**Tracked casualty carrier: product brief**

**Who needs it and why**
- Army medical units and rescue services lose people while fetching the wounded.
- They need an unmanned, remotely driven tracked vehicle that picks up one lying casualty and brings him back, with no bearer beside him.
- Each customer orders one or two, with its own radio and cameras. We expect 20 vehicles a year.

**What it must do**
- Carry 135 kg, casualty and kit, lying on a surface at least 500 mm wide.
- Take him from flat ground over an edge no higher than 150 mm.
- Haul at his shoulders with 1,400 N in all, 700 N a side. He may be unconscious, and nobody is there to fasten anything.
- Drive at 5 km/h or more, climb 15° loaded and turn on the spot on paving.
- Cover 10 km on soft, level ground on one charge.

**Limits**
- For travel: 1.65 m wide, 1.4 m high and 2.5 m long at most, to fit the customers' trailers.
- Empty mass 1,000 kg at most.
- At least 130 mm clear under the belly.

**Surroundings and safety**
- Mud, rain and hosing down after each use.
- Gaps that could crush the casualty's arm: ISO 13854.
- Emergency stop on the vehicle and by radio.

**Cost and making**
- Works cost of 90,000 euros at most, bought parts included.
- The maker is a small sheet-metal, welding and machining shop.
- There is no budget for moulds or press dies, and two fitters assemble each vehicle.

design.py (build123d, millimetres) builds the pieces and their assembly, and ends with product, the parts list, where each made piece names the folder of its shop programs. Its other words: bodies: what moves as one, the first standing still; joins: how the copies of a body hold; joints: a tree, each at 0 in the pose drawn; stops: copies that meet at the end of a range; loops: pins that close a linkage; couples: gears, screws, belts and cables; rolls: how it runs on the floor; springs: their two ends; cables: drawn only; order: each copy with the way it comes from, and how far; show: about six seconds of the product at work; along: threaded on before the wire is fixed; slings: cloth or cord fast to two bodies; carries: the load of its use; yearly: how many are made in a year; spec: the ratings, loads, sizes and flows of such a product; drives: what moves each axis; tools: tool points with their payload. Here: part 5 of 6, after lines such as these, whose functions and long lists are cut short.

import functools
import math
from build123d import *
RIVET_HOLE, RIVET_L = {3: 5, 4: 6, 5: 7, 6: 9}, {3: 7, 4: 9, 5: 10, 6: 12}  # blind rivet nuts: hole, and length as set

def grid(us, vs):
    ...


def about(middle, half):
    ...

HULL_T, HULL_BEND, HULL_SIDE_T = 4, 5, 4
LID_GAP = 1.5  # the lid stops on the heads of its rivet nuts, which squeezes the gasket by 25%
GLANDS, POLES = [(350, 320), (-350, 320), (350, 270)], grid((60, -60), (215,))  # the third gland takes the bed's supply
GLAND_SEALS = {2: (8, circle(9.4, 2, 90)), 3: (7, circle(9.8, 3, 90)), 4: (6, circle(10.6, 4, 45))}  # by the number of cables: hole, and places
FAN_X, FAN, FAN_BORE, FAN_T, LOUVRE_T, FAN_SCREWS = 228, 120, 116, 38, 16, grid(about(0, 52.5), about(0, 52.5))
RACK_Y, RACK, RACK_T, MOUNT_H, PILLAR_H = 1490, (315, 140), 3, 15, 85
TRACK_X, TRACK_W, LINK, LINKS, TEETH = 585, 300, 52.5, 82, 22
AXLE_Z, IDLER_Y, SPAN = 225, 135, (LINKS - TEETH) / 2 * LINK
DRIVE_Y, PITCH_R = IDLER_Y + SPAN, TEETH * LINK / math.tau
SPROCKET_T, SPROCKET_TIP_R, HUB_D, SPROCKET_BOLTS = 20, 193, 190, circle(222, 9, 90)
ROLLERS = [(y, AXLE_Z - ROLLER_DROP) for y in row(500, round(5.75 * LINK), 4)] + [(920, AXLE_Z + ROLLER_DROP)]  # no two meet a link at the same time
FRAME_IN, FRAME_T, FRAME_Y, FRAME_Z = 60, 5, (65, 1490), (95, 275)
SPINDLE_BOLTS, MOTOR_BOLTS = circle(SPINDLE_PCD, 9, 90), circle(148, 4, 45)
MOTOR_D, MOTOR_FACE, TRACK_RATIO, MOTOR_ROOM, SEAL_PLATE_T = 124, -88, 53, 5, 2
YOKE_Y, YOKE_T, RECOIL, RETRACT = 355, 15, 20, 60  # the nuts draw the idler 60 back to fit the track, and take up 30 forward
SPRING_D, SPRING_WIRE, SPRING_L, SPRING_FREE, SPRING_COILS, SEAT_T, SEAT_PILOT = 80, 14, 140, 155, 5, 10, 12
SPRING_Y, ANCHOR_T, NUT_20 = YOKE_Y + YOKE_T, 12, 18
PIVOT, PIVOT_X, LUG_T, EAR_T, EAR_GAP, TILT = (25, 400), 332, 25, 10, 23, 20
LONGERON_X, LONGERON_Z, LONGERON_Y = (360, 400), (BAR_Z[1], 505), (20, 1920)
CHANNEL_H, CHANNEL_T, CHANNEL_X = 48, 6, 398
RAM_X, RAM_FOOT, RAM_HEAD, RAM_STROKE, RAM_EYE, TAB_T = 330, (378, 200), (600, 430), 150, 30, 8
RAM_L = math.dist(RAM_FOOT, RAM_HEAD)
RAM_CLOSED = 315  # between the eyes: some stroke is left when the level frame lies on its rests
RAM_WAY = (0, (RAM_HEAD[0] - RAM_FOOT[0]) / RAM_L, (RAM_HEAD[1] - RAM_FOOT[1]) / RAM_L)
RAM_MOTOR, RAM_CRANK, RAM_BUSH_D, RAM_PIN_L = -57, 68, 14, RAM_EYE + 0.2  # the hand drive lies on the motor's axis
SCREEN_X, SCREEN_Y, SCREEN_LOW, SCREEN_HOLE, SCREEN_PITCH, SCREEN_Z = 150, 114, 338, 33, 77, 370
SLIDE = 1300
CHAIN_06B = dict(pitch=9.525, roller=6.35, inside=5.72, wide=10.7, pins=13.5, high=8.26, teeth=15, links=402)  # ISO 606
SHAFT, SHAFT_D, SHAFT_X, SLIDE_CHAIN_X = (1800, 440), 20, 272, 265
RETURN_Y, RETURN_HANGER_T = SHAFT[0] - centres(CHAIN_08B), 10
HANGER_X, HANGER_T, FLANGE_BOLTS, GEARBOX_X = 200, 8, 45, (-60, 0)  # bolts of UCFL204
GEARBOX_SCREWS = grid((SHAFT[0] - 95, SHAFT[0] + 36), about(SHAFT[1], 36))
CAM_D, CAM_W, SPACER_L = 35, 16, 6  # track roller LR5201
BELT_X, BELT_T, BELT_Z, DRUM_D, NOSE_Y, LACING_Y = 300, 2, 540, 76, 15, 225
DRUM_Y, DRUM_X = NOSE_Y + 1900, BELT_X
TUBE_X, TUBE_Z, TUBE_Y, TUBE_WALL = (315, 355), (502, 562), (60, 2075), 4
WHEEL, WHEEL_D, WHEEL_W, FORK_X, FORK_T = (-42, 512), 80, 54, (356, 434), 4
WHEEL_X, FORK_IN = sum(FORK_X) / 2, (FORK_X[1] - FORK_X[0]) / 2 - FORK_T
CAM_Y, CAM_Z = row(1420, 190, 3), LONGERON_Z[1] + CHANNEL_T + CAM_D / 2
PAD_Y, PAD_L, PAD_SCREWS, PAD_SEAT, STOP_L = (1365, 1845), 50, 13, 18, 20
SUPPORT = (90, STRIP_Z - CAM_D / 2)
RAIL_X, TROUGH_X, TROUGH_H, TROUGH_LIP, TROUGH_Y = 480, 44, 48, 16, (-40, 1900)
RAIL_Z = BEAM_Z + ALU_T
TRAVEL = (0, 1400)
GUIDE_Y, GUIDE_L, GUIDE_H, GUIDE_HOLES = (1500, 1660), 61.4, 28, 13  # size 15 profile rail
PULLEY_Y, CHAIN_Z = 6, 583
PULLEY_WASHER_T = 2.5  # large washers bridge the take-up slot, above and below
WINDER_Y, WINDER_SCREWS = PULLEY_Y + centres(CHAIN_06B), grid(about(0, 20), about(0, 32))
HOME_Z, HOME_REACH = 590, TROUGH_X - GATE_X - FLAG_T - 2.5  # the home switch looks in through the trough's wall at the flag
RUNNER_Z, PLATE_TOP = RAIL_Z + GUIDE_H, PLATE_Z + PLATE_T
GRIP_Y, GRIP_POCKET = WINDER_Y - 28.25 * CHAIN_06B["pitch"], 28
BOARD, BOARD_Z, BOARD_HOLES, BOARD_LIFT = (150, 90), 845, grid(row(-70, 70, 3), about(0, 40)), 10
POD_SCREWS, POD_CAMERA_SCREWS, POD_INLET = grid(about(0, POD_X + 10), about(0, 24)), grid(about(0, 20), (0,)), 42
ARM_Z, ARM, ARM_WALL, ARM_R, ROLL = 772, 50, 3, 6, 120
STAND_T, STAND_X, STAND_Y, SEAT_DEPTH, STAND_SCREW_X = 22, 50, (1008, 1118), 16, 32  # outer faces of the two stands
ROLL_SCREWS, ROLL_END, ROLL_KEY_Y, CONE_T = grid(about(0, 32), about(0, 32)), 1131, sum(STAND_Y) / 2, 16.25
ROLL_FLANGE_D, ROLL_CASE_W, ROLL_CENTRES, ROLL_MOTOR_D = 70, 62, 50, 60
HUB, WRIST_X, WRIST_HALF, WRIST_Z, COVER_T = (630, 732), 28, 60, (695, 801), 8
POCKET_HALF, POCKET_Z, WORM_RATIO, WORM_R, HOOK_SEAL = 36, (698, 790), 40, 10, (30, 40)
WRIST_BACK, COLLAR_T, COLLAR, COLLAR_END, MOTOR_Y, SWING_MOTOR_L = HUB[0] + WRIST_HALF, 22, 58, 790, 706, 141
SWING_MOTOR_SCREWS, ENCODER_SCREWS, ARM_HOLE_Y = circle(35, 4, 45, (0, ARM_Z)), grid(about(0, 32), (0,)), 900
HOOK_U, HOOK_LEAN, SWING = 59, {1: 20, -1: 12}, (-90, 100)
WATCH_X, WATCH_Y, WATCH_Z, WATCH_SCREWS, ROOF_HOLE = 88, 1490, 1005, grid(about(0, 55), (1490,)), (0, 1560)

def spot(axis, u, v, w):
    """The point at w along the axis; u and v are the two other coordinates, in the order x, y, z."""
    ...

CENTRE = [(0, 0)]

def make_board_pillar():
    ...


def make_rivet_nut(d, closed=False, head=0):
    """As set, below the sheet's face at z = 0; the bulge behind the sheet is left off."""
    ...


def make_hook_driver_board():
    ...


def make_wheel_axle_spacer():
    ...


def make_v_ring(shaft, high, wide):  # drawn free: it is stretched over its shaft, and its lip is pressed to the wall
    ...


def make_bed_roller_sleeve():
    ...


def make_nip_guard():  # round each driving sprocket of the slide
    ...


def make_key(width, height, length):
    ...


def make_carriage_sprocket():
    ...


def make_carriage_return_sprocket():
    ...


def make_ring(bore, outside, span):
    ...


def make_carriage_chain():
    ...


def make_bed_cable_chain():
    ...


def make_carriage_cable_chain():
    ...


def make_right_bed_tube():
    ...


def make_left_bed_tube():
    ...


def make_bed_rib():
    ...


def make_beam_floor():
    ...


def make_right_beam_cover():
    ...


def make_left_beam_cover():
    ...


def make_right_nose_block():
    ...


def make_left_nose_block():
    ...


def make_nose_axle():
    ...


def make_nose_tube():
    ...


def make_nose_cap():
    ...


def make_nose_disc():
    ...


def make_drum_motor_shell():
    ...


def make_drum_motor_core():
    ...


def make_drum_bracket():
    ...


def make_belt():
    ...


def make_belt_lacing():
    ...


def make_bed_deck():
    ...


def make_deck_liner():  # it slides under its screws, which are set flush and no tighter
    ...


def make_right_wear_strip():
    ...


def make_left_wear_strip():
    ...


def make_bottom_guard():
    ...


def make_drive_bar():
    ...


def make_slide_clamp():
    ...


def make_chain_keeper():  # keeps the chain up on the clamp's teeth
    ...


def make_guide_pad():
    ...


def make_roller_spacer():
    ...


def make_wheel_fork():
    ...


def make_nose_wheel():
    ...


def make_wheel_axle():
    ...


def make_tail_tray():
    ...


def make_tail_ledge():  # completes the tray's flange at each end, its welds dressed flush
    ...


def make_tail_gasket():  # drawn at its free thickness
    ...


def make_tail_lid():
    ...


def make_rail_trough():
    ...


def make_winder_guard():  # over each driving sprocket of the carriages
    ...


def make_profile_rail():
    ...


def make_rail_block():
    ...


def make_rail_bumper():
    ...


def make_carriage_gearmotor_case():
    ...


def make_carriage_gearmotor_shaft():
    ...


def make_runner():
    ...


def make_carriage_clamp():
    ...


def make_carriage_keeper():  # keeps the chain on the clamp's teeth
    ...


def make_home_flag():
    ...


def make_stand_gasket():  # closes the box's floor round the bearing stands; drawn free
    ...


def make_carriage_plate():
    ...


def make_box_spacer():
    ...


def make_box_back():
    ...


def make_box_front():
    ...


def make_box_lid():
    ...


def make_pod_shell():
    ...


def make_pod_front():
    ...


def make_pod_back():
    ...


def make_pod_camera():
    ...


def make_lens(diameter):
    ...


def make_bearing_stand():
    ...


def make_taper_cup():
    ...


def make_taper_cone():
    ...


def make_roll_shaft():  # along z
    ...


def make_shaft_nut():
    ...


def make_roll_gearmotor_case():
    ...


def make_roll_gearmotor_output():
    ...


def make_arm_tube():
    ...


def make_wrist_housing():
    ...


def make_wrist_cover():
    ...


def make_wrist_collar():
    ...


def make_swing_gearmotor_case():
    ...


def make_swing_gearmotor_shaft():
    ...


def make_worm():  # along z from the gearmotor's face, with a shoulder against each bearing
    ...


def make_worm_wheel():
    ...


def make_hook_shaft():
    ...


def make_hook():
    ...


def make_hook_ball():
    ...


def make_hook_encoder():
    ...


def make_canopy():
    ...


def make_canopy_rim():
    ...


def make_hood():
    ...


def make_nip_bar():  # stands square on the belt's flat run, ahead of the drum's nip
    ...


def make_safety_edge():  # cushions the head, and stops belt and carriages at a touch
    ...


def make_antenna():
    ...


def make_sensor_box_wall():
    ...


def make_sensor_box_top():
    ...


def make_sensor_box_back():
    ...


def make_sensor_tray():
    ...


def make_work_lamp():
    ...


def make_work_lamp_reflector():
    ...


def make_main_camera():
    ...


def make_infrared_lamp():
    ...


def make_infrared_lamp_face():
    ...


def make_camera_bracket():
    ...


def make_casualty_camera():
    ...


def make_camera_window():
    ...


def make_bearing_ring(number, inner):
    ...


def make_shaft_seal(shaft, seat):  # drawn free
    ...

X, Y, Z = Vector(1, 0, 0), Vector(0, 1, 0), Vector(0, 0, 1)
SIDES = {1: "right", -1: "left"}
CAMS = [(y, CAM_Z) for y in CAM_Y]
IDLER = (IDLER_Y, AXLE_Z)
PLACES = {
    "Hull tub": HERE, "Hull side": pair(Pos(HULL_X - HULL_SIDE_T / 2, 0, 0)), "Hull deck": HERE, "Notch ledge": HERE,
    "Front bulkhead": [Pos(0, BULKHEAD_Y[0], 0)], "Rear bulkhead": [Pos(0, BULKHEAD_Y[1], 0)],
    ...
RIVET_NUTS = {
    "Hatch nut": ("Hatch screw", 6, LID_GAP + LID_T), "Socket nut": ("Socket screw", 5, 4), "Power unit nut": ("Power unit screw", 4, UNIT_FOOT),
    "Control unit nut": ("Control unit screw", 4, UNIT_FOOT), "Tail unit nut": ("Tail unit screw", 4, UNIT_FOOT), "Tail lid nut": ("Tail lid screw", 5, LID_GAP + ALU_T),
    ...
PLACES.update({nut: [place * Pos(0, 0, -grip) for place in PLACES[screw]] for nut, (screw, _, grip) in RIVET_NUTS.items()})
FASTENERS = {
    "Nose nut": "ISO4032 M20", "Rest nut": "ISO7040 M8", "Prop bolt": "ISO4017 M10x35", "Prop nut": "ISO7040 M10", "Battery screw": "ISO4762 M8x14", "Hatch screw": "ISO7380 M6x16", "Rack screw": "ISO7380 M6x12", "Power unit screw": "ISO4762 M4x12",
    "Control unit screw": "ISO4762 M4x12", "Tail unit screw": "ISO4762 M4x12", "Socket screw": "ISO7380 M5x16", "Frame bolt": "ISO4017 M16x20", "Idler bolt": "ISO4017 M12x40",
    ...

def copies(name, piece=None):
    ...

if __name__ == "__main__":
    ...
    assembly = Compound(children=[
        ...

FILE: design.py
        *copies("Support roller inner ring", make_ring(12, 18.5, (0, CAM_W))),  # Support roller inner ring
        *copies("Support roller outer ring", make_ring(18.6, CAM_D, (0.2, CAM_W - 0.2))),  # Support roller outer ring
        *copies("Nip guard", make_nip_guard()),  # Nip guard
        *copies("Nip guard screw"),  # Nip guard screw
        *copies("Bed cable chain", make_bed_cable_chain()),  # Bed cable chain
        *copies("Chain tray screw"),  # Chain tray screw
        *copies("Bed chain screw"),  # Bed chain screw
        *copies("Right bed tube", make_right_bed_tube()),  # Right bed tube
        *copies("Left bed tube", make_left_bed_tube()),  # Left bed tube
        *copies("Right beam cover", make_right_beam_cover()),  # Right beam cover
        *copies("Left beam cover", make_left_beam_cover()),  # Left beam cover
        *copies("Right nose block", make_right_nose_block()),  # Right nose block
        *copies("Left nose block", make_left_nose_block()),  # Left nose block
        *copies("Bed rib", make_bed_rib()),  # Bed rib
        *copies("Beam floor", make_beam_floor()),  # Beam floor
        *copies("Nose block screw"),  # Nose block screw
        *copies("Take-up screw"),  # Take-up screw
        *copies("Take-up washer", make_ring(8.4, 24, (0, 2))),  # Take-up washer
        *copies("Nose axle", make_nose_axle()),  # Nose axle
        *copies("Nose tube", make_nose_tube()),  # Nose tube
        *copies("Nose cap", make_nose_cap()),  # Nose cap
        *copies("Nose disc", make_nose_disc()),  # Nose disc
        *copies("Nose bearing inner ring", make_bearing_ring("6004", True)),  # Nose bearing inner ring
        *copies("Nose bearing outer ring", make_bearing_ring("6004", False)),  # Nose bearing outer ring
        *copies("Drum motor shell", make_drum_motor_shell()),  # Drum motor shell
        *copies("Drum motor core", make_drum_motor_core()),  # Drum motor core
        *copies("Drum bracket", make_drum_bracket()),  # Drum bracket
        *copies("Drum bracket bolt"),  # Drum bracket bolt
        *copies("Belt", make_belt()),  # Belt
        *copies("Belt lacing", make_belt_lacing()),  # Belt lacing
        *copies("Bed deck", make_bed_deck()),  # Bed deck
        *copies("Deck liner", make_deck_liner()),  # Deck liner
        *copies("Deck screw"),  # Deck screw
        *copies("Right wear strip", make_right_wear_strip()),  # Right wear strip
        *copies("Left wear strip", make_left_wear_strip()),  # Left wear strip
        *copies("Strip screw"),  # Strip screw
        *copies("Bottom guard", make_bottom_guard()),  # Bottom guard
        *copies("Guard screw"),  # Guard screw
        *copies("Drive bar", make_drive_bar()),  # Drive bar
        *copies("Drive bar screw"),  # Drive bar screw
        *copies("Slide clamp", make_slide_clamp()),  # Slide clamp
        *copies("Slide clamp screw"),  # Slide clamp screw
        *copies("Chain keeper", make_chain_keeper()),  # Chain keeper
        *copies("Guide pad", make_guide_pad()),  # Guide pad
        *copies("Pad screw"),  # Pad screw
        *copies("Pad sleeve", make_ring(6.2, 8, (0, PAD_SEAT))),  # Pad sleeve
        *copies("Bed roller spacer", make_roller_spacer()),  # Bed roller spacer
        *copies("Bed roller inner ring", make_ring(12, 18.5, (0, CAM_W))),  # Bed roller inner ring
        *copies("Bed roller outer ring", make_ring(18.6, CAM_D, (0.2, CAM_W - 0.2))),  # Bed roller outer ring
        *copies("Bed roller bolt"),  # Bed roller bolt
        *copies("Bed roller nut"),  # Bed roller nut
        *copies("Bed roller sleeve", make_bed_roller_sleeve()),  # Bed roller sleeve
        *copies("Wheel fork", make_wheel_fork()),  # Wheel fork
        *copies("Fork screw"),  # Fork screw
        *copies("Wheel axle spacer", make_wheel_axle_spacer()),  # Wheel axle spacer
        *copies("Nose wheel", make_nose_wheel()),  # Nose wheel
        *copies("Wheel axle", make_wheel_axle()),  # Wheel axle
        *copies("Wheel screw"),  # Wheel screw
        *copies("Wheel bearing inner ring", make_bearing_ring("6002", True)),  # Wheel bearing inner ring
        *copies("Wheel bearing outer ring", make_bearing_ring("6002", False)),  # Wheel bearing outer ring
        *copies("Tail tray", make_tail_tray()),  # Tail tray
        *copies("Tail ledge", make_tail_ledge()),  # Tail ledge
        *copies("Tail gasket", make_tail_gasket()),  # Tail gasket
        *copies("Tail lid", make_tail_lid()),  # Tail lid
        *copies("Tail lid screw"),  # Tail lid screw
        *copies("Winder guard", make_winder_guard()),  # Winder guard
        *copies("Winder guard screw"),  # Winder guard screw
        *copies("Rail trough", make_rail_trough()),  # Rail trough
        *copies("Profile rail", make_profile_rail()),  # Profile rail
        *copies("Rail screw"),  # Rail screw
        *copies("Rail block", make_rail_block()),  # Rail block
        *copies("Rail bumper", make_rail_bumper()),  # Rail bumper
        *copies("Bumper screw"),  # Bumper screw
        *copies("Carriage gearmotor case", make_carriage_gearmotor_case()),  # Carriage gearmotor case
        *copies("Carriage gearmotor shaft", make_carriage_gearmotor_shaft()),  # Carriage gearmotor shaft
        *copies("Carriage motor screw"),  # Carriage motor screw
        *copies("Carriage sprocket", make_carriage_sprocket()),  # Carriage sprocket
        *copies("Carriage set screw"),  # Carriage set screw
        *copies("Carriage chain", make_carriage_chain()),  # Carriage chain
        *copies("Carriage return sprocket", make_carriage_return_sprocket()),  # Carriage return sprocket
        *copies("Carriage return bearing", make_ring(10, 16, (RAIL_Z + PULLEY_WASHER_T - CHAIN_Z, 5))),  # Carriage return bearing
        *copies("Pulley washer", make_ring(10.5, 30, (0, PULLEY_WASHER_T))),  # Pulley washer
        *copies("Pulley screw"),  # Pulley screw
        *copies("Pulley nut"),  # Pulley nut
        *copies("Carriage cable chain", make_carriage_cable_chain()),  # Carriage cable chain
        *copies("Beam chain screw"),  # Beam chain screw
        *copies("Carriage chain screw"),  # Carriage chain screw
        *copies("Runner", make_runner()),  # Runner
        *copies("Runner screw"),  # Runner screw
        *copies("Carriage clamp", make_carriage_clamp()),  # Carriage clamp
        *copies("Carriage clamp screw"),  # Carriage clamp screw
        *copies("Carriage keeper", make_carriage_keeper()),  # Carriage keeper
        *copies("Home flag", make_home_flag()),  # Home flag
        *copies("Keeper screw"),  # Keeper screw
        *copies("Carriage plate", make_carriage_plate()),  # Carriage plate
        *copies("Plate screw"),  # Plate screw
        *copies("Box spacer", make_box_spacer()),  # Box spacer
        *copies("Box foot screw"),  # Box foot screw
        *copies("Box back", make_box_back()),  # Box back
        *copies("Box front", make_box_front()),  # Box front
        *copies("Box lid", make_box_lid()),  # Box lid
        *copies("Box screw"),  # Box screw
        *copies("Box lid screw"),  # Box lid screw
        *copies("Lid top screw"),  # Lid top screw
        *copies("Pod side screw"),  # Pod side screw
        *copies("Stand gasket", make_stand_gasket()),  # Stand gasket
        *copies("Arm seal", make_v_ring(ROLL_FLANGE_D, 7, 9)),  # Arm seal
        *copies("Hook driver board", make_hook_driver_board()),  # Hook driver board
        *copies("Board pillar", make_board_pillar()),  # Board pillar
        *copies("Pillar screw"),  # Pillar screw
        *copies("Board screw"),  # Board screw
        *copies("Pod shell", make_pod_shell()),  # Pod shell
        *copies("Pod front", make_pod_front()),  # Pod front
        *copies("Pod back", make_pod_back()),  # Pod back
        *copies("Pod screw"),  # Pod screw
        *copies("Pod camera", make_pod_camera()),  # Pod camera
        *copies("Pod camera lens", make_lens(30)),  # Pod camera lens
        *copies("Pod camera screw"),  # Pod camera screw
        *copies("Bearing stand", make_bearing_stand()),  # Bearing stand
        *copies("Stand screw"),  # Stand screw
        *copies("Roll bearing cup", make_taper_cup()),  # Roll bearing cup
        *copies("Roll bearing cone", make_taper_cone()),  # Roll bearing cone
        *copies("Roll shaft", make_roll_shaft()),  # Roll shaft
        *copies("Roll key", make_key(8, 7, 32)),  # Roll key
        *copies("Shaft nut", make_shaft_nut()),  # Shaft nut
        *copies("Roll gearmotor case", make_roll_gearmotor_case()),  # Roll gearmotor case
        *copies("Roll gearmotor output", make_roll_gearmotor_output()),  # Roll gearmotor output
        *copies("Roll motor screw"),  # Roll motor screw
        *copies("Arm tube", make_arm_tube()),  # Arm tube
        *copies("Arm screw"),  # Arm screw
        *copies("Wrist housing", make_wrist_housing()),  # Wrist housing
        *copies("Wrist collar", make_wrist_collar()),  # Wrist collar
        *copies("Wrist cover", make_wrist_cover()),  # Wrist cover
        *copies("Cover screw"),  # Cover screw
        *copies("Collar screw"),  # Collar screw
        *copies("Collar dowel"),  # Collar dowel

        *copies("Swing gearmotor case", make_swing_gearmotor_case()),  # Swing gearmotor case
        *copies("Swing gearmotor shaft", make_swing_gearmotor_shaft()),  # Swing gearmotor shaft
        *copies("Worm", make_worm()),  # Worm
        *copies("Swing motor screw"),  # Swing motor screw
        *copies("Worm bearing inner ring", make_bearing_ring("7201", True)),  # Worm bearing inner ring
        *copies("Worm bearing outer ring", make_bearing_ring("7201", False)),  # Worm bearing outer ring
        *copies("Hook bearing inner ring", make_bearing_ring("6005", True)),  # Hook bearing inner ring
        *copies("Hook bearing outer ring", make_bearing_ring("6005", False)),  # Hook bearing outer ring
        *copies("Hook seal", make_shaft_seal(*HOOK_SEAL)),  # Hook seal
        *copies("Hook encoder", make_hook_encoder()),  # Hook encoder
        *copies("Encoder screw"),  # Encoder screw
        *copies("Hook shaft", make_hook_shaft()),  # Hook shaft
        *copies("Worm wheel", make_worm_wheel()),  # Worm wheel
        *copies("Hook key", make_key(8, 7, 32)),  # Hook key
        *copies("Hook washer", make_ring(8.4, 30, (0, 2))),  # Hook washer
        *copies("Hook screw"),  # Hook screw
        *copies("Hook", make_hook()),  # Hook
        *copies("Hook ball", make_hook_ball()),  # Hook ball
        *copies("Canopy", make_canopy()),  # Canopy
        *copies("Canopy rim", make_canopy_rim()),  # Canopy rim
        *copies("Hood", make_hood()),  # Hood
        *copies("Antenna", make_antenna()),  # Antenna
        *copies("Canopy screw"),  # Canopy screw
        *copies("Nip bar", make_nip_bar()),  # Nip bar
        *copies("Safety edge", make_safety_edge()),  # Safety edge
        *copies("Nip bar screw"),  # Nip bar screw
        *copies("Sensor box wall", make_sensor_box_wall()),  # Sensor box wall
        *copies("Sensor box top", make_sensor_box_top()),  # Sensor box top
        *copies("Sensor box back", make_sensor_box_back()),  # Sensor box back
        *copies("Sensor tray", make_sensor_tray()),  # Sensor tray
        *copies("Sensor box screw"),  # Sensor box screw
        *copies("Sensor nut"),  # Sensor nut
        *copies("Work lamp", make_work_lamp()),  # Work lamp
        *copies("Work lamp reflector", make_work_lamp_reflector()),  # Work lamp reflector
        *copies("Infrared lamp", make_infrared_lamp()),  # Infrared lamp
        *copies("Infrared lamp face", make_infrared_lamp_face()),  # Infrared lamp face
        *copies("Main camera", make_main_camera()),  # Main camera
        *copies("Main camera lens", make_lens(20)),  # Main camera lens
        *copies("Sensor screw"),  # Sensor screw
        *copies("Camera bracket", make_camera_bracket()),  # Camera bracket
        *copies("Bracket screw"),  # Bracket screw
        *copies("Casualty camera", make_casualty_camera()),  # Casualty camera
        *copies("Casualty camera window", make_camera_window()),  # Casualty camera window
        *copies("Casualty camera screw"),  # Casualty camera screw
        *copies("Hatch nut", make_rivet_nut(6, closed=True, head=LID_GAP)),  # Hatch nut
        *copies("Socket nut", make_rivet_nut(5, closed=True)),  # Socket nut
        *copies("Power unit nut", make_rivet_nut(4)),  # Power unit nut
        *copies("Control unit nut", make_rivet_nut(4)),  # Control unit nut
        *copies("Tail unit nut", make_rivet_nut(4)),  # Tail unit nut
        *copies("Tail lid nut", make_rivet_nut(5, closed=True)),  # Tail lid nut
        *copies("Canopy nut", make_rivet_nut(5)),  # Canopy nut
        *copies("Deck nut", make_rivet_nut(5)),  # Deck nut
        *copies("Strip nut", make_rivet_nut(6)),  # Strip nut
        *copies("Pad nut", make_rivet_nut(6)),  # Pad nut
        *copies("Box nut", make_rivet_nut(4)),  # Box nut
        *copies("Box lid nut", make_rivet_nut(3)),  # Box lid nut
        *copies("Pod nut", make_rivet_nut(4)),  # Pod nut
        *copies("Bracket nut", make_rivet_nut(5)),  # Bracket nut
        *copies("Chain tray nut", make_rivet_nut(3)),  # Chain tray nut
        *copies("Nip guard nut", make_rivet_nut(5)),  # Nip guard nut
        *copies("Sensor box nut", make_rivet_nut(5)),  # Sensor box nut
        *copies("Nip bar nut", make_rivet_nut(5)),  # Nip bar nut
        *copies("Lid top nut", make_rivet_nut(4)),  # Lid top nut
        *copies("Pod side nut", make_rivet_nut(4)),  # Pod side nut
    ])


# ---------------------------------------------------------------- pieces
OLIVE, DARK_GREEN, BLACK = "#7d8f52 paint", "#45564a paint", "black paint"
PITCH = {3: 0.5, 4: 0.7, 5: 0.8, 6: 1, 8: 1.25, 10: 1.5, 12: 1.75}


def made(material, finish, *names, folder=None):
    return {name: {"folder": folder or name.lower().replace(" ", "_"), "material": material, "finish": finish} for name in names}


def bought(what, material, finish, grams, threads=None):
    """A unit as sold; grams and threads are given by the names of its parts."""
    return {name: {"bought": what, "material": material, "finish": finish, "grams": mass, **({"threads": threads[name]} if name in (threads or {}) else {})}
            for name, mass in grams.items()}


def thread(d, spots, span, axis="z", pitch=None, male=False):
    return [{"male": male, "d": d, "pitch": pitch or PITCH[d], "from": [*spot(axis, u, v, span[0])], "to": [*spot(axis, u, v, span[1])]} for u, v in spots]


def stud(d, length, pitch=None):
    return thread(d, CENTRE, (0, -length), pitch=pitch, male=True)


def rings(name, inner="inner ring", outer="outer ring"):
    return f"{name} {inner}", f"{name} {outer}"


PIECES = {
    **made("mild steel S235", OLIVE, "Hull tub", "Notch ledge", "Front bulkhead", "Rear bulkhead", "Gusset", "Pivot lug", "Lug pad", "Actuator rib", "Battery rail", "Rack rail",
           "Cross bar", "Eye bar", "Pivot ear", "Longeron", "Support sleeve", "Cross member", "Actuator tab", "Bearing hanger", "Motor hanger", "Wheel fork", "Prop lug", "Service prop"),
    **made("structural steel S355", OLIVE, "Hull side", "Hull deck", "Slide channel", "Return hanger"), **made("structural steel S355", DARK_GREEN, "Roll shaft"),
    **made("steel DC01", OLIVE, "Cable duct", "Perforated plate", "Chain tray", "Nip guard"),
    **made("structural steel S355", BLACK, "Frame plate", "Frame spine", "Frame cover", "Frame stub", "Stub flange", "Drive plate", "Drive rib", "Fork rib", "Spring anchor", "Yoke cheek", "Yoke back"),
    **made("structural steel S355", "chrome", "Hook shaft", "Hook", "Hook ball"),
    **made("structural steel S355", DARK_GREEN, "Arm tube"), **made("mild steel S235", DARK_GREEN, "Camera bracket"),
    **made("mild steel S235", "zinc steel", "Slide stop", "Drive bar", "Drum bracket", "Chain keeper", "Spring seat", "Recoil stop", "Bed roller sleeve", "Wheel axle spacer",
           "Carriage keeper", "Home flag"),
    **made("alloy steel 42CrMo4", "zinc steel", "Slide clamp", "Carriage clamp"),
    **made("mild steel S235", "zinc steel", "Return spacer", "Support spacer", "Bed roller spacer", folder="roller_spacer"),
    **made("steel C45", "zinc steel", "Idler axle", "Roller axle", "Cross shaft"), **made("steel C45", BLACK, "Track roller"),
    **made("wear steel 450 HB", BLACK, "Drive sprocket"), **made("ductile iron", BLACK, "Idler"), **made("spring steel", BLACK, "Recoil spring"),
    **made("phosphor bronze", "bronze", "Yoke guide"),
    **made("stainless steel 304", "stainless steel", "Pivot sleeve", "Floating sleeve", "Nose axle", "Wheel axle", "Idler axle spacer", "Roller axle spacer", "Seal plate"),
    **made("aluminium 6061-T6", OLIVE, "Right bed tube", "Left bed tube", "Bed rib", "Beam floor", "Wrist housing", "Wrist cover", "Wrist collar"),
    **made("aluminium 6061-T6", DARK_GREEN, "Nip bar"),
    **made("aluminium 5052-H32", OLIVE, "Hatch lid", "Right beam cover", "Left beam cover", "Rail trough", "Winder guard", "Tail tray", "Tail ledge", "Tail lid", "Bottom guard"),
    **made("aluminium 5052-H32", DARK_GREEN, "Canopy", "Canopy rim", "Hood", "Box back", "Box front", "Box lid", "Pod shell", "Pod front", "Pod back",
           "Sensor box wall", "Sensor box top", "Sensor box back", "Sensor tray"),
    **made("aluminium 5052-H32", "aluminium", "Power plate", "Control plate", "Bed deck"),
    **made("aluminium 6061-T6", "aluminium", "Right nose block", "Left nose block", "Nose tube", "Nose cap", "Nose disc", "Carriage plate", "Bearing stand", "Box spacer"),
    **made("aluminium 7075-T6", "dark grey anodised", "Right wear strip", "Left wear strip"), **made("aluminium 7075-T6", "aluminium", "Runner"),
    **made("PA6", "white plastic", "Nose wheel"), **made("HDPE", "white plastic", "Deck liner"), **made("acetal (POM)", "black plastic", "Guide pad"),
    **made("rubber EPDM", "black rubber", "Hatch gasket", "Tail gasket", "Stand gasket"), **made("FR4", "green", "Hook driver board"),

    **{name: {"bought": size, "finish": "zinc steel"} for name, size in FASTENERS.items()},
    **{nut: {"bought": f"blind rivet nut M{d}" + ", closed end" * (nut in ("Hatch nut", "Socket nut", "Tail lid nut")), "material": "steel", "finish": "zinc steel",
             "threads": thread(d, CENTRE, (d + 1 - RIVET_L[d], -RIVET_L[d]))} for nut, (_, d, _) in RIVET_NUTS.items()},
    **{name: {"bought": f"rubber grommet for a {hole} mm hole", "material": "rubber", "finish": "black rubber", "flexible": True} for name, hole in (
        ("Grommet", 30), ("Screen grommet", SCREEN_HOLE), ("Tube grommet", 30), ("Riser grommet", 22), ("Beam grommet", 30), ("Box grommet", 20), ("Arm grommet", 14))},
    "Blanking plug": {"bought": "closed rubber grommet for a 22 mm hole", "material": "rubber", "finish": "black rubber", "flexible": True},
    "Nose washer": {"bought": "ISO7089 M20", "finish": OLIVE},
    **{ring: piece for name, number, grams in (("Idler", 6205, (40, 90)), ("Roller", 6204, (32, 74)), ("Nose", 6004, (22, 46)), ("Wheel", 6002, (10, 20)), ("Hook", 6005, (26, 54)))
       for ring, piece in bought(f"sealed deep groove ball bearing {number}-2RS", "bearing steel", "ground steel", dict(zip(rings(f"{name} bearing"), grams))).items()},
    **bought("angular contact ball bearing 7201 B, 12 x 32 x 10", "bearing steel", "ground steel", dict(zip(rings("Worm bearing"), (11, 26)))),
    **bought("taper roller bearing 30205, 25 x 52 x 16.25", "bearing steel", "ground steel", {"Roll bearing cone": 100, "Roll bearing cup": 50}),
    **bought("track roller LR5201-2RS, 12 x 35 x 16", "bearing steel", "ground steel", dict(zip(rings("Bed roller") + rings("Support roller"), (18, 62, 18, 62)))),
    **bought("flange bearing unit UCFL204", "cast iron", "dark blue paint", {"Flange bearing housing": 390, "Flange bearing insert": 75}),
    **bought("flanged composite bush 16 x 18 x 12", "steel and PTFE", "bronze", {"Pivot bush": 6}),
    **bought("composite bush 12 x 14 x 8", "steel and PTFE", "bronze", {"Actuator bush": 2}),
    **bought("shoulder screw ISO 7379 12 x 30, M10", "alloy steel", "blackened steel", {"Actuator bolt": 52}, {"Actuator bolt": thread(10, CENTRE, (-RAM_PIN_L, -RAM_PIN_L - 16), male=True)}),
    **bought("laminated shim washer 10.2 x 22 x 1, peeled to fit", "stainless steel", "stainless steel", {"Pivot shim": 2}),
    **bought("profile rail, size 15", "bearing steel", "ground steel", {"Profile rail": 2350}),
    **bought("ball carriage for a profile rail, size 15, 11.4 kN", "bearing steel", "ground steel", {"Rail block": 180},
             {"Rail block": thread(4, grid(about(0, GUIDE_HOLES), about(0, GUIDE_HOLES)), (GUIDE_H, GUIDE_H - 5))}),
    **bought("parallel key DIN 6885 A 6 x 6 x 25", "steel C45", "steel", {"Shaft key": 7}),
    **bought("parallel key DIN 6885 A 8 x 7 x 32", "steel C45", "steel", {"Roll key": 13, "Hook key": 13}),
    **bought("large washer ISO 7093 M8", "stainless steel", "stainless steel", {"Take-up washer": 6}),
    **bought("large washer ISO 7093 M10", "stainless steel", "stainless steel", {"Pulley washer": 12}),
    **bought("large washer 8.4 x 30 x 2", "stainless steel", "stainless steel", {"Hook washer": 10}),
    **bought("self-locking shaft nut KMK 5", "steel", "steel", {"Shaft nut": 30}, {"Shaft nut": thread(25, CENTRE, (0, 9), pitch=1.5)}),
    **bought("eye bolt DIN 580 M12", "steel", "zinc steel", {"Eye bolt": 170}, {"Eye bolt": stud(12, 20.5)}),
    **bought("rotary shaft seal 30 x 40 x 7", "rubber NBR", "black rubber", {"Hook seal": 7}),
    **bought("triple-lip mud seal, rotary shaft seal 25 x 47 x 7, packed with grease", "rubber NBR", "black rubber", {"Roller seal": 16}),
    **bought("triple-lip mud seal, rotary shaft seal 30 x 52 x 7, packed with grease", "rubber NBR", "black rubber", {"Idler seal": 18}),
    **bought("V-ring seal VA-120, for shafts of 115 to 125", "rubber NBR", "black rubber", {"V-ring": 20}), **bought("V-ring seal VA-70", "rubber NBR", "black rubber", {"Arm seal": 10}),
    **bought("rubber buffer 40 x 56 with M8 stud", "rubber", "black rubber", {"Rubber rest": 110}, {"Rubber rest": stud(8, 16)}),  # its stud is steel
    **bought("rubber mount 25 x 15, M6 stud and socket", "rubber and steel", "black rubber", {"Rubber mount": 25},
             {"Rubber mount": stud(6, 6) + thread(6, CENTRE, (MOUNT_H, MOUNT_H - 7))}),
    **bought("rail end stop, size 15", "polyurethane", "black plastic", {"Rail bumper": 13}),
    **bought("hexagon standoff M6 x 85", "steel", "zinc steel", {"Rack pillar": 60}, {"Rack pillar": stud(6, 9) + thread(6, CENTRE, (PILLAR_H, PILLAR_H - 12))}),
    **bought("hexagon standoff M3 x 10, tapped through", "brass", "brass", {"Board pillar": 2}, {"Board pillar": thread(3, CENTRE, (BOARD_LIFT, 0))}),
    **bought("spacer sleeve 6.2 x 8 x 18", "steel", "zinc steel", {"Pad sleeve": 3}),
    **bought("fan 120 x 38, 12 V 24 W, 300 m3/h, 300 Pa, IP68", "aluminium and plastic", "black plastic", {"Fan": 400}, {"Fan": thread(4, FAN_SCREWS, (0, FAN_T))}),
    **bought("rain louvre with filter mat for a 120 fan, IP55", "ASA", "black plastic", {"Filter louvre": 110}),
    **{name: bought(f"cable gland M25 x 1.5 with a seal of {count} holes of {GLAND_SEALS[count][0]}", "polyamide", "black plastic", {name: 18}, {name: stud(25, 9, 1.5)})[name]
       for name, count in (("Power gland", 2), ("Cable gland", 3), ("Lid gland", 4))},
    **bought("gland lock nut M25 x 1.5", "brass", "nickel", {"Gland nut": 8}, {"Gland nut": thread(25, CENTRE, (0, 3.5), pitch=1.5)}),

    **bought("rubber track 300 x 52.5 x 82 with offset-rail steel cores", "rubber", "#3a3a3c rubber", {"Track": 75000}),
    **bought("planetary hub gear reducer 53:1, 1200 N m, with taper roller bearings and face seal", "steel", BLACK, {"Hub gear spindle": 9000, "Hub gear hub": 10000, "Hub gear sun shaft": 600},
             {"Hub gear spindle": thread(12, SPINDLE_BOLTS, (-FRAME_IN - FRAME_T, 22 - FRAME_IN - FRAME_T)) + thread(8, MOTOR_BOLTS, (MOTOR_FACE, MOTOR_FACE + 16)),
              "Hub gear hub": thread(12, SPROCKET_BOLTS, (-SPROCKET_T / 2, -30.5))}),
    **bought("brushless motor 48 V 3 kW from 3000 to 5000 rpm, with spring brake and encoder", "aluminium, steel and copper", "aluminium",
             {"Traction motor stator": 8800, "Traction motor rotor": 3800, "Traction motor brake": 2500, "Traction motor encoder": 300}),
    **bought("electric linear actuator 24 V, 6000 N, 15 mm/s, stroke 150, closed length 315, self-locking, with position and load sensors and hand drive", "aluminium and steel", "aluminium",
             {"Tilt actuator housing": 3400, "Tilt actuator rod": 900}),
    **bought("flat gear motor 24 V 250 W, 100:1, 30 rpm, 64 N m, with brake and multiturn encoder", "aluminium, steel and copper", "dark grey paint",
             {"Slide gearmotor case": 5600, "Slide gearmotor output": 300}, {"Slide gearmotor case": thread(8, GEARBOX_SCREWS, (GEARBOX_X[0], GEARBOX_X[0] + 16), "x")}),
    **bought("roller chain 08B-1, simplex, 280 pitches", "steel", "steel", {"Slide chain": 2450}),
    **bought("roller chain 06B-1, simplex, 402 pitches", "steel", "blackened steel", {"Carriage chain": 1570}),
    **bought("sprocket 08B-1, 15 teeth, bore 20 with keyway", "steel C45", "steel", {"Slide sprocket": 330}, {"Slide sprocket": thread(6, [(0, 16)], (22.5, 12.8), "x")}),
    **bought("sprocket 06B-1, 15 teeth, bore 15 with keyway", "steel C45", "steel", {"Carriage sprocket": 160}, {"Carriage sprocket": thread(5, [(0, 14)], (17, 9.8), "x")}),
    **bought("idler sprocket 08B-1, 15 teeth, with ball bearing", "steel", "steel", {"Slide return sprocket": 130, "Slide return bearing": 25}),
    **bought("idler sprocket 06B-1, 15 teeth, with ball bearing", "steel", "steel", {"Carriage return sprocket": 60, "Carriage return bearing": 18}),
    **bought("drum motor 76 x 610 over its grooved lagging, 24 V 200 W, 125:1, 50 N m, with brake and encoder", "steel", "black rubber", {"Drum motor shell": 5500}),
    **bought("drum motor 76 x 610 over its grooved lagging, 24 V 200 W, 125:1, 50 N m, with brake and encoder", "steel", "stainless steel", {"Drum motor core": 4500}),
    **bought("conveyor belt 600 x 2, polyurethane on polyester fabric, with hook lacing", "polyurethane rubber", "#3fae5a rubber", {"Belt": 5600}),
    **bought("conveyor belt 600 x 2, polyurethane on polyester fabric, with hook lacing", "stainless steel", "stainless steel", {"Belt lacing": 40}),
    **bought("worm gear motor 24 V 200 W, 50:1, 60 rpm, 17 N m, with brake and multiturn absolute encoder", "aluminium, steel and copper", "dark grey paint",
             {"Carriage gearmotor case": 2700, "Carriage gearmotor shaft": 130}, {"Carriage gearmotor case": thread(6, WINDER_SCREWS, (0, -14))}),
    **bought("hollow-shaft worm gear motor 24 V 150 W, 900:1, 50 mm centres, 100 N m, self-locking, with slip clutch and absolute encoder", "aluminium, steel and copper", "dark grey paint",
             {"Roll gearmotor case": 2900, "Roll gearmotor output": 600},
             {"Roll gearmotor case": [t for s in SIDES for t in thread(6, ROLL_SCREWS, (s * ROLL_CASE_W / 2, s * (ROLL_CASE_W / 2 - 12)), "y")]}),
    **bought("planetary gear motor 42 mm, 24 V 150 W, 53:1, 132 rpm, 6.8 N m", "steel and copper", "steel", {"Swing gearmotor case": 920, "Swing gearmotor shaft": 20},
             {"Swing gearmotor case": thread(4, [(x, z - ARM_Z) for x, z in SWING_MOTOR_SCREWS], (0, 8))}),
    **bought("worm reducer set 40:1, 40 mm centres, self-locking, aluminium bronze wheel, holds 250 N m", "steel and bronze", "bronze", {"Worm": 230, "Worm wheel": 430}),
    **bought("cable chain 22 x 27, radius 65", "polyamide", "black plastic", {"Bed cable chain": 420}),
    **bought("cable chain 18 x 28, radius 36", "polyamide", "black plastic", {"Carriage cable chain": 260}),

    **bought("lithium iron phosphate battery 48 V 8 kWh with management board and thermistors", "cells in a steel case", "dark grey paint", {"Battery": 90000}),
    **bought("traction inverter 48 V 150 A with brake output and encoder input", "aluminium", "aluminium", {"Traction inverter": 1900}),
    **bought("contactor 48 V 300 A, coil 12 V, with mirror contact", "plastic and copper", "black plastic", {"Main contactor": 430}),
    **bought("precharge unit 48 V: relay, 22 ohm 50 W resistor and link voltage monitor", "aluminium", "aluminium", {"Precharge unit": 140}),
    **bought("fuse 300 A 80 V in its holder", "plastic and copper", "black plastic", {"Main fuse": 150}),
    **bought("fuse block 80 V with minus bar: 63 A for the charging socket, 10 A for the 12 V converter", "plastic and copper", "black plastic", {"Branch fuses": 150}),
    **bought("sealed fuse block 32 V 100 A with minus bar and terminals: 50, 25, 20 and 20 A", "plastic and copper", "black plastic", {"Bed fuses": 140}),
    **bought("two-way converter 48 V to 24 V, 100 A, with fused input and outputs of 100, 30 and 30 A", "aluminium", "aluminium", {"24 V converter": 2400}),
    **bought("converter 48 V to 12 V, 20 A, with fused outputs", "aluminium", "aluminium", {"12 V converter": 300}),
    **bought("fanless vehicle and video computer 12 V 40 W with CAN and Ethernet", "aluminium", "black paint", {"Vehicle computer": 1700}),
    **bought("two-channel safety relay 12 V with radio stop input and contactor feedback", "plastic", "yellow plastic", {"Safety relay": 250}),
    **bought("5 GHz radio and satellite receiver 12 V 12 W, with two fail-safe stop contacts", "aluminium", "black paint", {"Radio": 320}),
    **bought("inertial unit 12 V, CAN", "aluminium", "orange paint", {"Inertial unit": 60}),
    **bought("two-channel motor driver 24 V 2 x 25 A, CAN, with brake outputs and encoder and stop inputs, potted, IP67", "aluminium", "aluminium", {"Motor driver": 260}),
    **bought("Ethernet switch 12 V, 8 ports, with switched supplies, IP67", "steel", "black paint", {"Ethernet switch": 280}),
    **bought("emergency stop button 22 mm, two break contacts", "plastic", "yellow plastic", {"Stop button body": 14, "Stop button nut": 3, "Stop button contacts": 24},
             {"Stop button body": stud(22, 13, 1), "Stop button nut": thread(22, CENTRE, (-HULL_T, -HULL_T - 6), pitch=1)}),
    **bought("emergency stop button 22 mm, two break contacts", "plastic", "red plastic", {"Stop button head": 16}),
    **bought("battery isolator 48 V 300 A", "plastic and copper", "red plastic", {"Isolator": 280}),
    **bought("self-adhesive safety edge 40 x 25 x 660, ISO 13856-2, 24 V, with 8k2 end resistor", "rubber EPDM", "black rubber", {"Safety edge": 330}),
    **bought("charging socket 48 V 50 A with cap", "plastic and copper", "black plastic", {"Charging socket": 170}),
    **bought("inductive proximity switch M12 x 1, 24 V, 6 mm range, flush", "brass", "nickel", {"Limit switch": 25}, {"Limit switch": stud(12, CHANNEL_T, 1)}),
    **bought("inductive proximity switch M12 x 1, 24 V, 4 mm range", "brass", "nickel", {"Home switch": 25}, {"Home switch": stud(12, HOME_REACH, 1)}),
    **bought("magnetic absolute encoder 3.3 V, IP67", "aluminium", "black plastic", {"Hook encoder": 45}),  # its magnet sits on the hook screw's head
    **bought("dome antenna, 5 GHz and satellite", "plastic", "black plastic", {"Antenna": 260}, {"Antenna": stud(25, 10, 1.5)}),
    **bought("LED work lamp 12 V 24 W", "aluminium", "black paint", {"Work lamp": 480}), **bought("LED work lamp 12 V 24 W", "plastic", "chrome", {"Work lamp reflector": 25}),
    **bought("infrared lamp 12 V 8 W", "aluminium", "aluminium", {"Infrared lamp": 420}), **bought("infrared lamp 12 V 8 W", "plastic", "white plastic", {"Infrared lamp face": 20}),
    **bought("day and night camera, Ethernet, 12 V 6 W", "aluminium", "black paint", {"Main camera": 520}), **bought("day and night camera, Ethernet, 12 V 6 W", "glass", "dark blue glass", {"Main camera lens": 4}),
    **bought("wide-angle camera, Ethernet, 12 V 3 W", "aluminium", "black paint", {"Pod camera": 310}, {"Pod camera": thread(4, POD_CAMERA_SCREWS, (0, 10))}),
    **bought("wide-angle camera, Ethernet, 12 V 3 W", "glass", "dark blue glass", {"Pod camera lens": 7}),
    **bought("thermal and colour camera, Ethernet, 12 V 5 W", "aluminium", "black paint", {"Casualty camera": 620},
             {"Casualty camera": [t for s in SIDES for t in thread(5, grid((0,), about(0, 12)), (s * (WATCH_X - 3), s * (WATCH_X - 13)), "x")]}),
    **bought("thermal and colour camera, Ethernet, 12 V 5 W", "glass", "clear", {"Casualty camera window": 3}),
}


# ---------------------------------------------------------------- bodies and joints
def every(*names, side=0):
    """All copies of those pieces, or those on one side; a copy's own name stands for itself."""
    found = []
    for name in names:
        copies_ = [f"{name}-{k + 1}" for k in range(len(PLACES[name]))] if name in PLACES else [name]
        half = len(copies_) // 2
        found += copies_ if not side or not half else copies_[:half] if side > 0 else copies_[half:]
    return found


def nth(name, side, k=0, of=1):
    """The kth of so many equal shares of the copies on one side."""
    found = every(name, side=side)
    return found[k * len(found) // of:(k + 1) * len(found) // of]


def one(name, side=0, k=0):
    return every(name, side=side)[k]


def joined(how, base, *names):
    """Each copy of those pieces with the copy of base that it belongs to."""
    pairs = []
    for name in names:
        a, b = every(name), every(base)
        count = max(len(a), len(b))
        pairs += [[a[k * len(a) // count], b[k * len(b) // count], how] for k in range(count)]
    return pairs


BODIES, JOINTS, COUPLES, DRIVES, STOPS, LOOPS, SPRINGS = {"hull": []}, [], [], [], [], [], []


def link(name, parent, kind, point, axis, members, span=None, **more):
    """A body, and the joint of the same name that it moves on; rivet nuts go with their screws."""
    BODIES[name] = members + [copy.replace(screw, nut) for nut, (screw, _, _) in RIVET_NUTS.items() for copy in members if copy.startswith(screw)]
    JOINTS.append({"name": name, "type": kind, "on": parent, "moves": name, "at": [*point], "axis": [*axis], **({"range": [*span]} if span else {}), **more})


def drive(joint, fixed, moving, rated, peak, speed, brake=True):
    DRIVES.append({"joint": joint, "by": [fixed, moving], "rated": rated, "peak": peak, "speed": speed, "brake": brake})


def couple(follows, leads, follower, leader, **how):
    COUPLES.append({"follows": follows, "drive": leads, "between": [follower, leader], **how})


link("tilt", "hull", "hinge", (0, *PIVOT), X, every(
    "Cross bar", "Eye bar", "Eye bolt", "Pivot ear", "Pivot sleeve", "Floating sleeve", "Pivot shim", "Pivot bolt", "Pivot nut", "Longeron", "Slide channel", "Slide stop", "Stop screw", "Limit switch", "Cross member",
    "Actuator tab", "Bearing hanger", "Motor hanger", "Return hanger", "Cable duct", "Perforated plate", "Chain tray", "Slide chain", "Slide return bearing", "Return bolt", "Return nut",
    "Return spacer", "Flange bearing housing", "Flange bearing bolt", "Slide gearmotor case", "Gearmotor screw", "Support spacer", "Support sleeve", "Support bolt", "Support nut",
    "Support roller inner ring", "Bed cable chain", "Chain tray screw", "Nip guard", "Nip guard screw", "Screen grommet", "Actuator bush-2", "Actuator bush-4"), (0, TILT))
link("slide", "tilt", "slide", (0, CAM_Y[1], CAM_Z), -Y, every(
    "Right bed tube", "Left bed tube", "Right beam cover", "Left beam cover", "Right nose block", "Left nose block", "Bed rib", "Beam floor", "Nose block screw", "Take-up screw",
    "Take-up washer", "Nose axle", "Nose disc", "Nose bearing inner ring", "Drum motor core", "Drum bracket", "Drum bracket bolt", "Belt", "Belt lacing", "Bed deck", "Deck liner",
    "Deck screw", "Right wear strip", "Left wear strip", "Strip screw", "Bottom guard", "Guard screw", "Drive bar", "Drive bar screw", "Slide clamp", "Slide clamp screw", "Guide pad",
    "Pad screw", "Bed roller spacer", "Bed roller sleeve", "Bed roller inner ring", "Bed roller bolt", "Bed roller nut", "Wheel fork", "Fork screw", "Wheel axle", "Wheel screw", "Wheel bearing inner ring",
    "Tail tray", "Tail lid", "Tail lid screw", "Tail unit screw", "Motor driver-3", "Motor driver-4", "Ethernet switch", "Bed fuses", "Tail ledge", "Tail gasket",
    "Grommet-6", "Grommet-7", "Cable gland-3", "Power gland-2", "Lid gland", *every("Gland nut")[len(GLANDS):],
    "Rail trough", "Profile rail", "Rail screw", "Rail bumper", "Bumper screw", "Home switch", "Carriage gearmotor case", "Carriage motor screw", "Carriage chain",
    "Carriage return bearing", "Pulley washer", "Pulley screw", "Pulley nut", "Carriage cable chain", "Bed chain screw", "Beam chain screw", "Chain keeper", "Pad sleeve", "Wheel axle spacer",
    "Winder guard", "Winder guard screw", "Tube grommet", "Riser grommet", "Beam grommet", *list(PLACES)[list(PLACES).index("Canopy"):-len(RIVET_NUTS)]), (0, SLIDE))
link("cross shaft", "tilt", "hinge", (0, *SHAFT), X, every("Cross shaft", "Shaft key", "Slide sprocket", "Slide set screw", "Flange bearing insert", "Slide gearmotor output"))
link("belt", "slide", "hinge", (0, DRUM_Y, BELT_Z), -X, every("Drum motor shell"))
link("nose roller", "slide", "hinge", (0, NOSE_Y, BELT_Z), -X, every("Nose tube", "Nose cap", "Nose bearing outer ring"))
couple("nose roller", "belt", "Nose tube-1", "Drum motor shell-1", belt="Belt-1")
# Both actuators lift the frame, and their self-locking screws are its brake; the drive names one
drive("tilt", "Tilt actuator housing-1", "Tilt actuator rod-1", 4700, 4700, 2)
drive("slide", "Slide gearmotor case-1", "Slide gearmotor output-1", 2000, 4000, 80)
drive("belt", "Drum motor core-1", "Drum motor shell-1", 50, 100, 180)
STOPS += [{"joint": "tilt", "at": 0, "between": ["Cross member-3", "Rubber rest-1"]},
          {"joint": "slide", "at": 0, "between": ["Guide pad-2", "Slide stop-2"]}, {"joint": "slide", "at": SLIDE, "between": ["Guide pad-1", "Slide stop-1"]}]

for s, hand in SIDES.items():
    mine = functools.partial(every, side=s)
    first = functools.partial(one, side=s)
    x = s * TRACK_X
    link(f"{hand} track", "hull", "hinge", (x, DRIVE_Y, AXLE_Z), X, mine("Drive sprocket", "Hub gear hub", "Sprocket bolt"))
    link(f"{hand} traction rotor", "hull", "hinge", (x, DRIVE_Y, AXLE_Z), X, mine("Traction motor rotor", "Hub gear sun shaft"))
    link(f"{hand} recoil", "hull", "slide", (x, *IDLER), Y, mine("Yoke cheek", "Yoke back", "Yoke guide", "Idler bolt", "Idler axle", "Idler axle spacer", "Idler bearing inner ring"), (0, RECOIL))
    link(f"{hand} idler", f"{hand} recoil", "hinge", (x, *IDLER), X, mine("Idler", "Idler bearing outer ring", "Idler seal"))
    for k, roller in enumerate(ROLLERS):
        link(f"{hand} track roller {k + 1}", "hull", "hinge", (x, *roller), X, [first("Track roller", k=k), *(copy for name in ("Roller bearing outer ring", "Roller seal") for copy in nth(name, s, k, len(ROLLERS)))])
    couple(f"{hand} traction rotor", f"{hand} track", first("Hub gear sun shaft"), first("Hub gear hub"), ratio=-TRACK_RATIO, unit=True)
    couple(f"{hand} idler", f"{hand} track", first("Idler"), first("Drive sprocket"), belt=first("Track"))
    drive(f"{hand} track", first("Traction motor stator"), first("Traction motor rotor"), 455, 910, 564)
    SPRINGS.append({"copy": first("Recoil spring"), "from": [f"{hand} recoil", [x, SPRING_Y, AXLE_Z]], "to": ["hull", [x, SPRING_Y + SPRING_L, AXLE_Z]]})
    STOPS += [{"joint": f"{hand} recoil", "at": 0, "between": [first("Yoke back"), first("Tension nut")]},
              {"joint": f"{hand} recoil", "at": RECOIL, "between": [first("Yoke back"), first("Recoil stop")]}]

    x = s * RAM_X
    link(f"{hand} actuator", "hull", "hinge", (x, *RAM_FOOT), X, mine("Tilt actuator housing") + [first("Actuator bolt"), first("Actuator nut")])
    link(f"{hand} actuator rod", f"{hand} actuator", "slide", (x, *RAM_FOOT), RAM_WAY, mine("Tilt actuator rod") + [first("Actuator bolt", k=1), first("Actuator nut", k=1)],
         (RAM_CLOSED - RAM_L, RAM_CLOSED + RAM_STROKE - RAM_L))
    LOOPS.append({"between": [f"{hand} actuator rod", "tilt"], "at": [x, *RAM_HEAD], "axis": [*X]})
    link(f"{hand} slide return", "tilt", "hinge", (s * SLIDE_CHAIN_X, RETURN_Y, SHAFT[1]), X, mine("Slide return sprocket"))
    couple("cross shaft", "slide", first("Slide sprocket"), first("Slide clamp"), belt=first("Slide chain"))
    couple(f"{hand} slide return", "cross shaft", first("Slide return sprocket"), first("Slide sprocket"), belt=first("Slide chain"))
    link(f"{hand} support roller", "tilt", "hinge", (s * (LONGERON_X[0] - SPACER_L - CAM_W / 2), *SUPPORT), X, mine("Support roller outer ring"))
    for k, cam in enumerate(CAMS):
        link(f"{hand} bed roller {k + 1}", "slide", "hinge", (s * (TUBE_X[1] + SPACER_L + CAM_W / 2), *cam), X, [first("Bed roller outer ring", k=k)])
    link(f"{hand} nose wheel", "slide", "hinge", (s * WHEEL_X, *WHEEL), X, mine("Nose wheel", "Wheel bearing outer ring"))

    x = s * RAIL_X
    link(f"{hand} carriage", "slide", "slide", (x, GRIP_Y, RUNNER_Z), -Y, mine(
        "Rail block", "Runner", "Runner screw", "Carriage clamp", "Carriage clamp screw", "Carriage plate", "Plate screw", "Box spacer", "Box foot screw", "Box back", "Box front", "Box lid",
        "Box screw", "Box lid screw", "Hook driver board", "Board pillar", "Board screw", "Pod shell", "Pod front", "Pod back", "Pod screw", "Pod camera", "Pod camera lens",
        "Pod camera screw", "Bearing stand", "Stand screw", "Roll bearing cup", "Roll gearmotor case", "Roll motor screw", "Carriage chain screw", "Pillar screw", "Box grommet",
        "Carriage keeper", "Home flag", "Keeper screw", "Stand gasket", "Blanking plug", "Lid top screw", "Pod side screw",
        *(first(f"Stop button {part}", k=1) for part in ("body", "head", "nut", "contacts"))), TRAVEL)
    link(f"{hand} carriage sprocket", "slide", "hinge", (x, WINDER_Y, CHAIN_Z), -s * Z, mine("Carriage gearmotor shaft", "Carriage sprocket", "Carriage set screw"))
    link(f"{hand} carriage return", "slide", "hinge", (x, PULLEY_Y, CHAIN_Z), -s * Z, mine("Carriage return sprocket"))
    link(f"{hand} arm", f"{hand} carriage", "hinge", (x, STAND_Y[0], ARM_Z), s * Y, mine(
        "Roll bearing cone", "Roll shaft", "Roll key", "Shaft nut", "Roll gearmotor output", "Arm tube", "Arm screw", "Wrist housing", "Wrist collar", "Wrist cover", "Cover screw",
        "Collar screw", "Collar dowel", "Swing gearmotor case", "Swing motor screw", "Worm bearing outer ring", "Hook bearing outer ring", "Hook seal", "Hook encoder", "Encoder screw",
        "Arm grommet", "Arm seal"), (0, ROLL))
    link(f"{hand} hook", f"{hand} arm", "hinge", (x, *HUB), X, mine("Hook shaft", "Worm wheel", "Hook key", "Hook washer", "Hook screw", "Hook", "Hook ball", "Hook bearing inner ring"),
         [lean - HOOK_LEAN[s] for lean in SWING], after={f"{hand} arm": 90})
    link(f"{hand} worm", f"{hand} arm", "hinge", (x, MOTOR_Y, ARM_Z), Y, mine("Worm", "Swing gearmotor shaft", "Worm bearing inner ring"))
    couple(f"{hand} carriage sprocket", f"{hand} carriage", first("Carriage sprocket"), first("Carriage clamp"), belt=first("Carriage chain"), ratio=360 / (CHAIN_06B["teeth"] * CHAIN_06B["pitch"]))
    couple(f"{hand} carriage return", f"{hand} carriage sprocket", first("Carriage return sprocket"), first("Carriage sprocket"), belt=first("Carriage chain"))
    couple(f"{hand} worm", f"{hand} hook", first("Worm"), first("Worm wheel"), ratio=WORM_RATIO, unit=True)
    drive(f"{hand} carriage", first("Carriage gearmotor case"), first("Carriage gearmotor shaft"), 700, 1400, 143)
    drive(f"{hand} arm", first("Roll gearmotor case"), first("Roll gearmotor output"), 100, 130, 20)  # the slip clutch sets the peak; the self-locking worm is its brake
    # 6.8 N m x 40 x 0.37 closes the hook; the worm then holds it against the haul, 700 N on 0.34 m at most
    drive(f"{hand} hook", first("Swing gearmotor case"), first("Swing gearmotor shaft"), 100, 150, 20)  # the self-locking worm is its brake
    STOPS += [{"joint": f"{hand} carriage", "at": end, "between": [first("Rail block", k=k), first("Rail bumper", k=k)]} for k, end in zip((1, 0), TRAVEL)]

# Wrist covers and collars are set with flange sealant; buttons, sockets, glands, louvres and antenna have their own gaskets, which are left off
# The side boxes' seams and corner reliefs, and the grommets of the side and tail boxes, are filled with seam sealant, which is left off
JOINS = [
    *joined("weld", "Hull tub", "Hull side", "Hull deck", "Front bulkhead", "Rear bulkhead", "Notch ledge", "Lug pad", "Actuator rib", "Battery rail", "Rack rail", "Nose washer", "Gusset-1", "Gusset-2"),
    *joined("weld", "Lug pad", "Pivot lug"), *joined("weld", "Nose washer", "Nose nut"),
    *joined("weld", "Hull deck", "Gusset-3", "Gusset-4", "Prop lug"), ["Gusset-3", "Hull side-1", "weld"], ["Gusset-4", "Hull side-2", "weld"],
    *joined("weld", "Hull side", "Hull deck", "Front bulkhead", "Rear bulkhead"), *joined("weld", "Front bulkhead", "Actuator rib"),
    *joined("weld", "Hull deck", "Front bulkhead", "Rear bulkhead"),
    *joined("weld", "Frame plate", "Frame spine", "Frame cover", "Spring anchor"), *joined("weld", "Frame stub", "Stub flange"),
    *([copy, one("Frame plate", s), "weld"] for s in SIDES for copy in every("Frame stub", "Drive plate", side=s)), *joined("weld", "Yoke back", "Yoke cheek"),
    *joined("weld", "Frame plate", "Fork rib"), *joined("weld", "Drive plate", "Drive rib"), *joined("weld", "Spring seat", "Recoil stop"),
    *joined("weld", "Tail tray", "Tail ledge"), *joined("weld", "Beam floor", "Tail ledge"), *joined("weld", "Carriage keeper", "Home flag"),
    *joined("weld", "Cross bar", "Eye bar", "Pivot ear", "Longeron", "Return hanger", "Cable duct", "Perforated plate", "Chain tray"),
    *joined("weld", "Longeron", "Eye bar", "Support sleeve", "Slide channel", *every("Cross member")), *joined("weld", "Cross member-1", "Actuator tab", "Cable duct", "Chain tray"),
    *joined("weld", "Cross member-2", "Chain tray"), *joined("weld", "Cross member-3", "Bearing hanger", "Motor hanger", "Chain tray"), *joined("weld", "Cross member-4", "Bearing hanger", "Motor hanger"),
    *joined("weld", "Right bed tube", "Bed rib", "Tail tray", "Beam floor-1"), *joined("weld", "Left bed tube", "Bed rib", "Tail tray", "Beam floor-2"),
    *joined("weld", "Beam floor-1", "Right beam cover"), *joined("weld", "Beam floor-2", "Left beam cover"), *joined("weld", "Nose tube", "Nose cap"),
    *joined("weld", "Pod shell", "Pod front", "Pod back"), *joined("weld", "Roll shaft", "Arm tube"), *joined("weld", "Hook", "Hook shaft", "Hook ball"),
    *joined("weld", "Canopy", "Canopy rim", "Hood"), *joined("weld", "Sensor box wall", "Sensor box top", "Sensor box back"), *joined("weld", "Sensor box top", "Sensor box back"),
    *joined("glue", "Work lamp", "Work lamp reflector"), *joined("glue", "Nip bar", "Safety edge"), *joined("glue", "Box back", "Stand gasket"), *joined("glue", "Hull side", "Seal plate"),
    *joined("glue", "Idler axle", "Idler axle spacer"), *joined("glue", "Roller axle", "Roller axle spacer"),  # retaining compound, which seals the bore
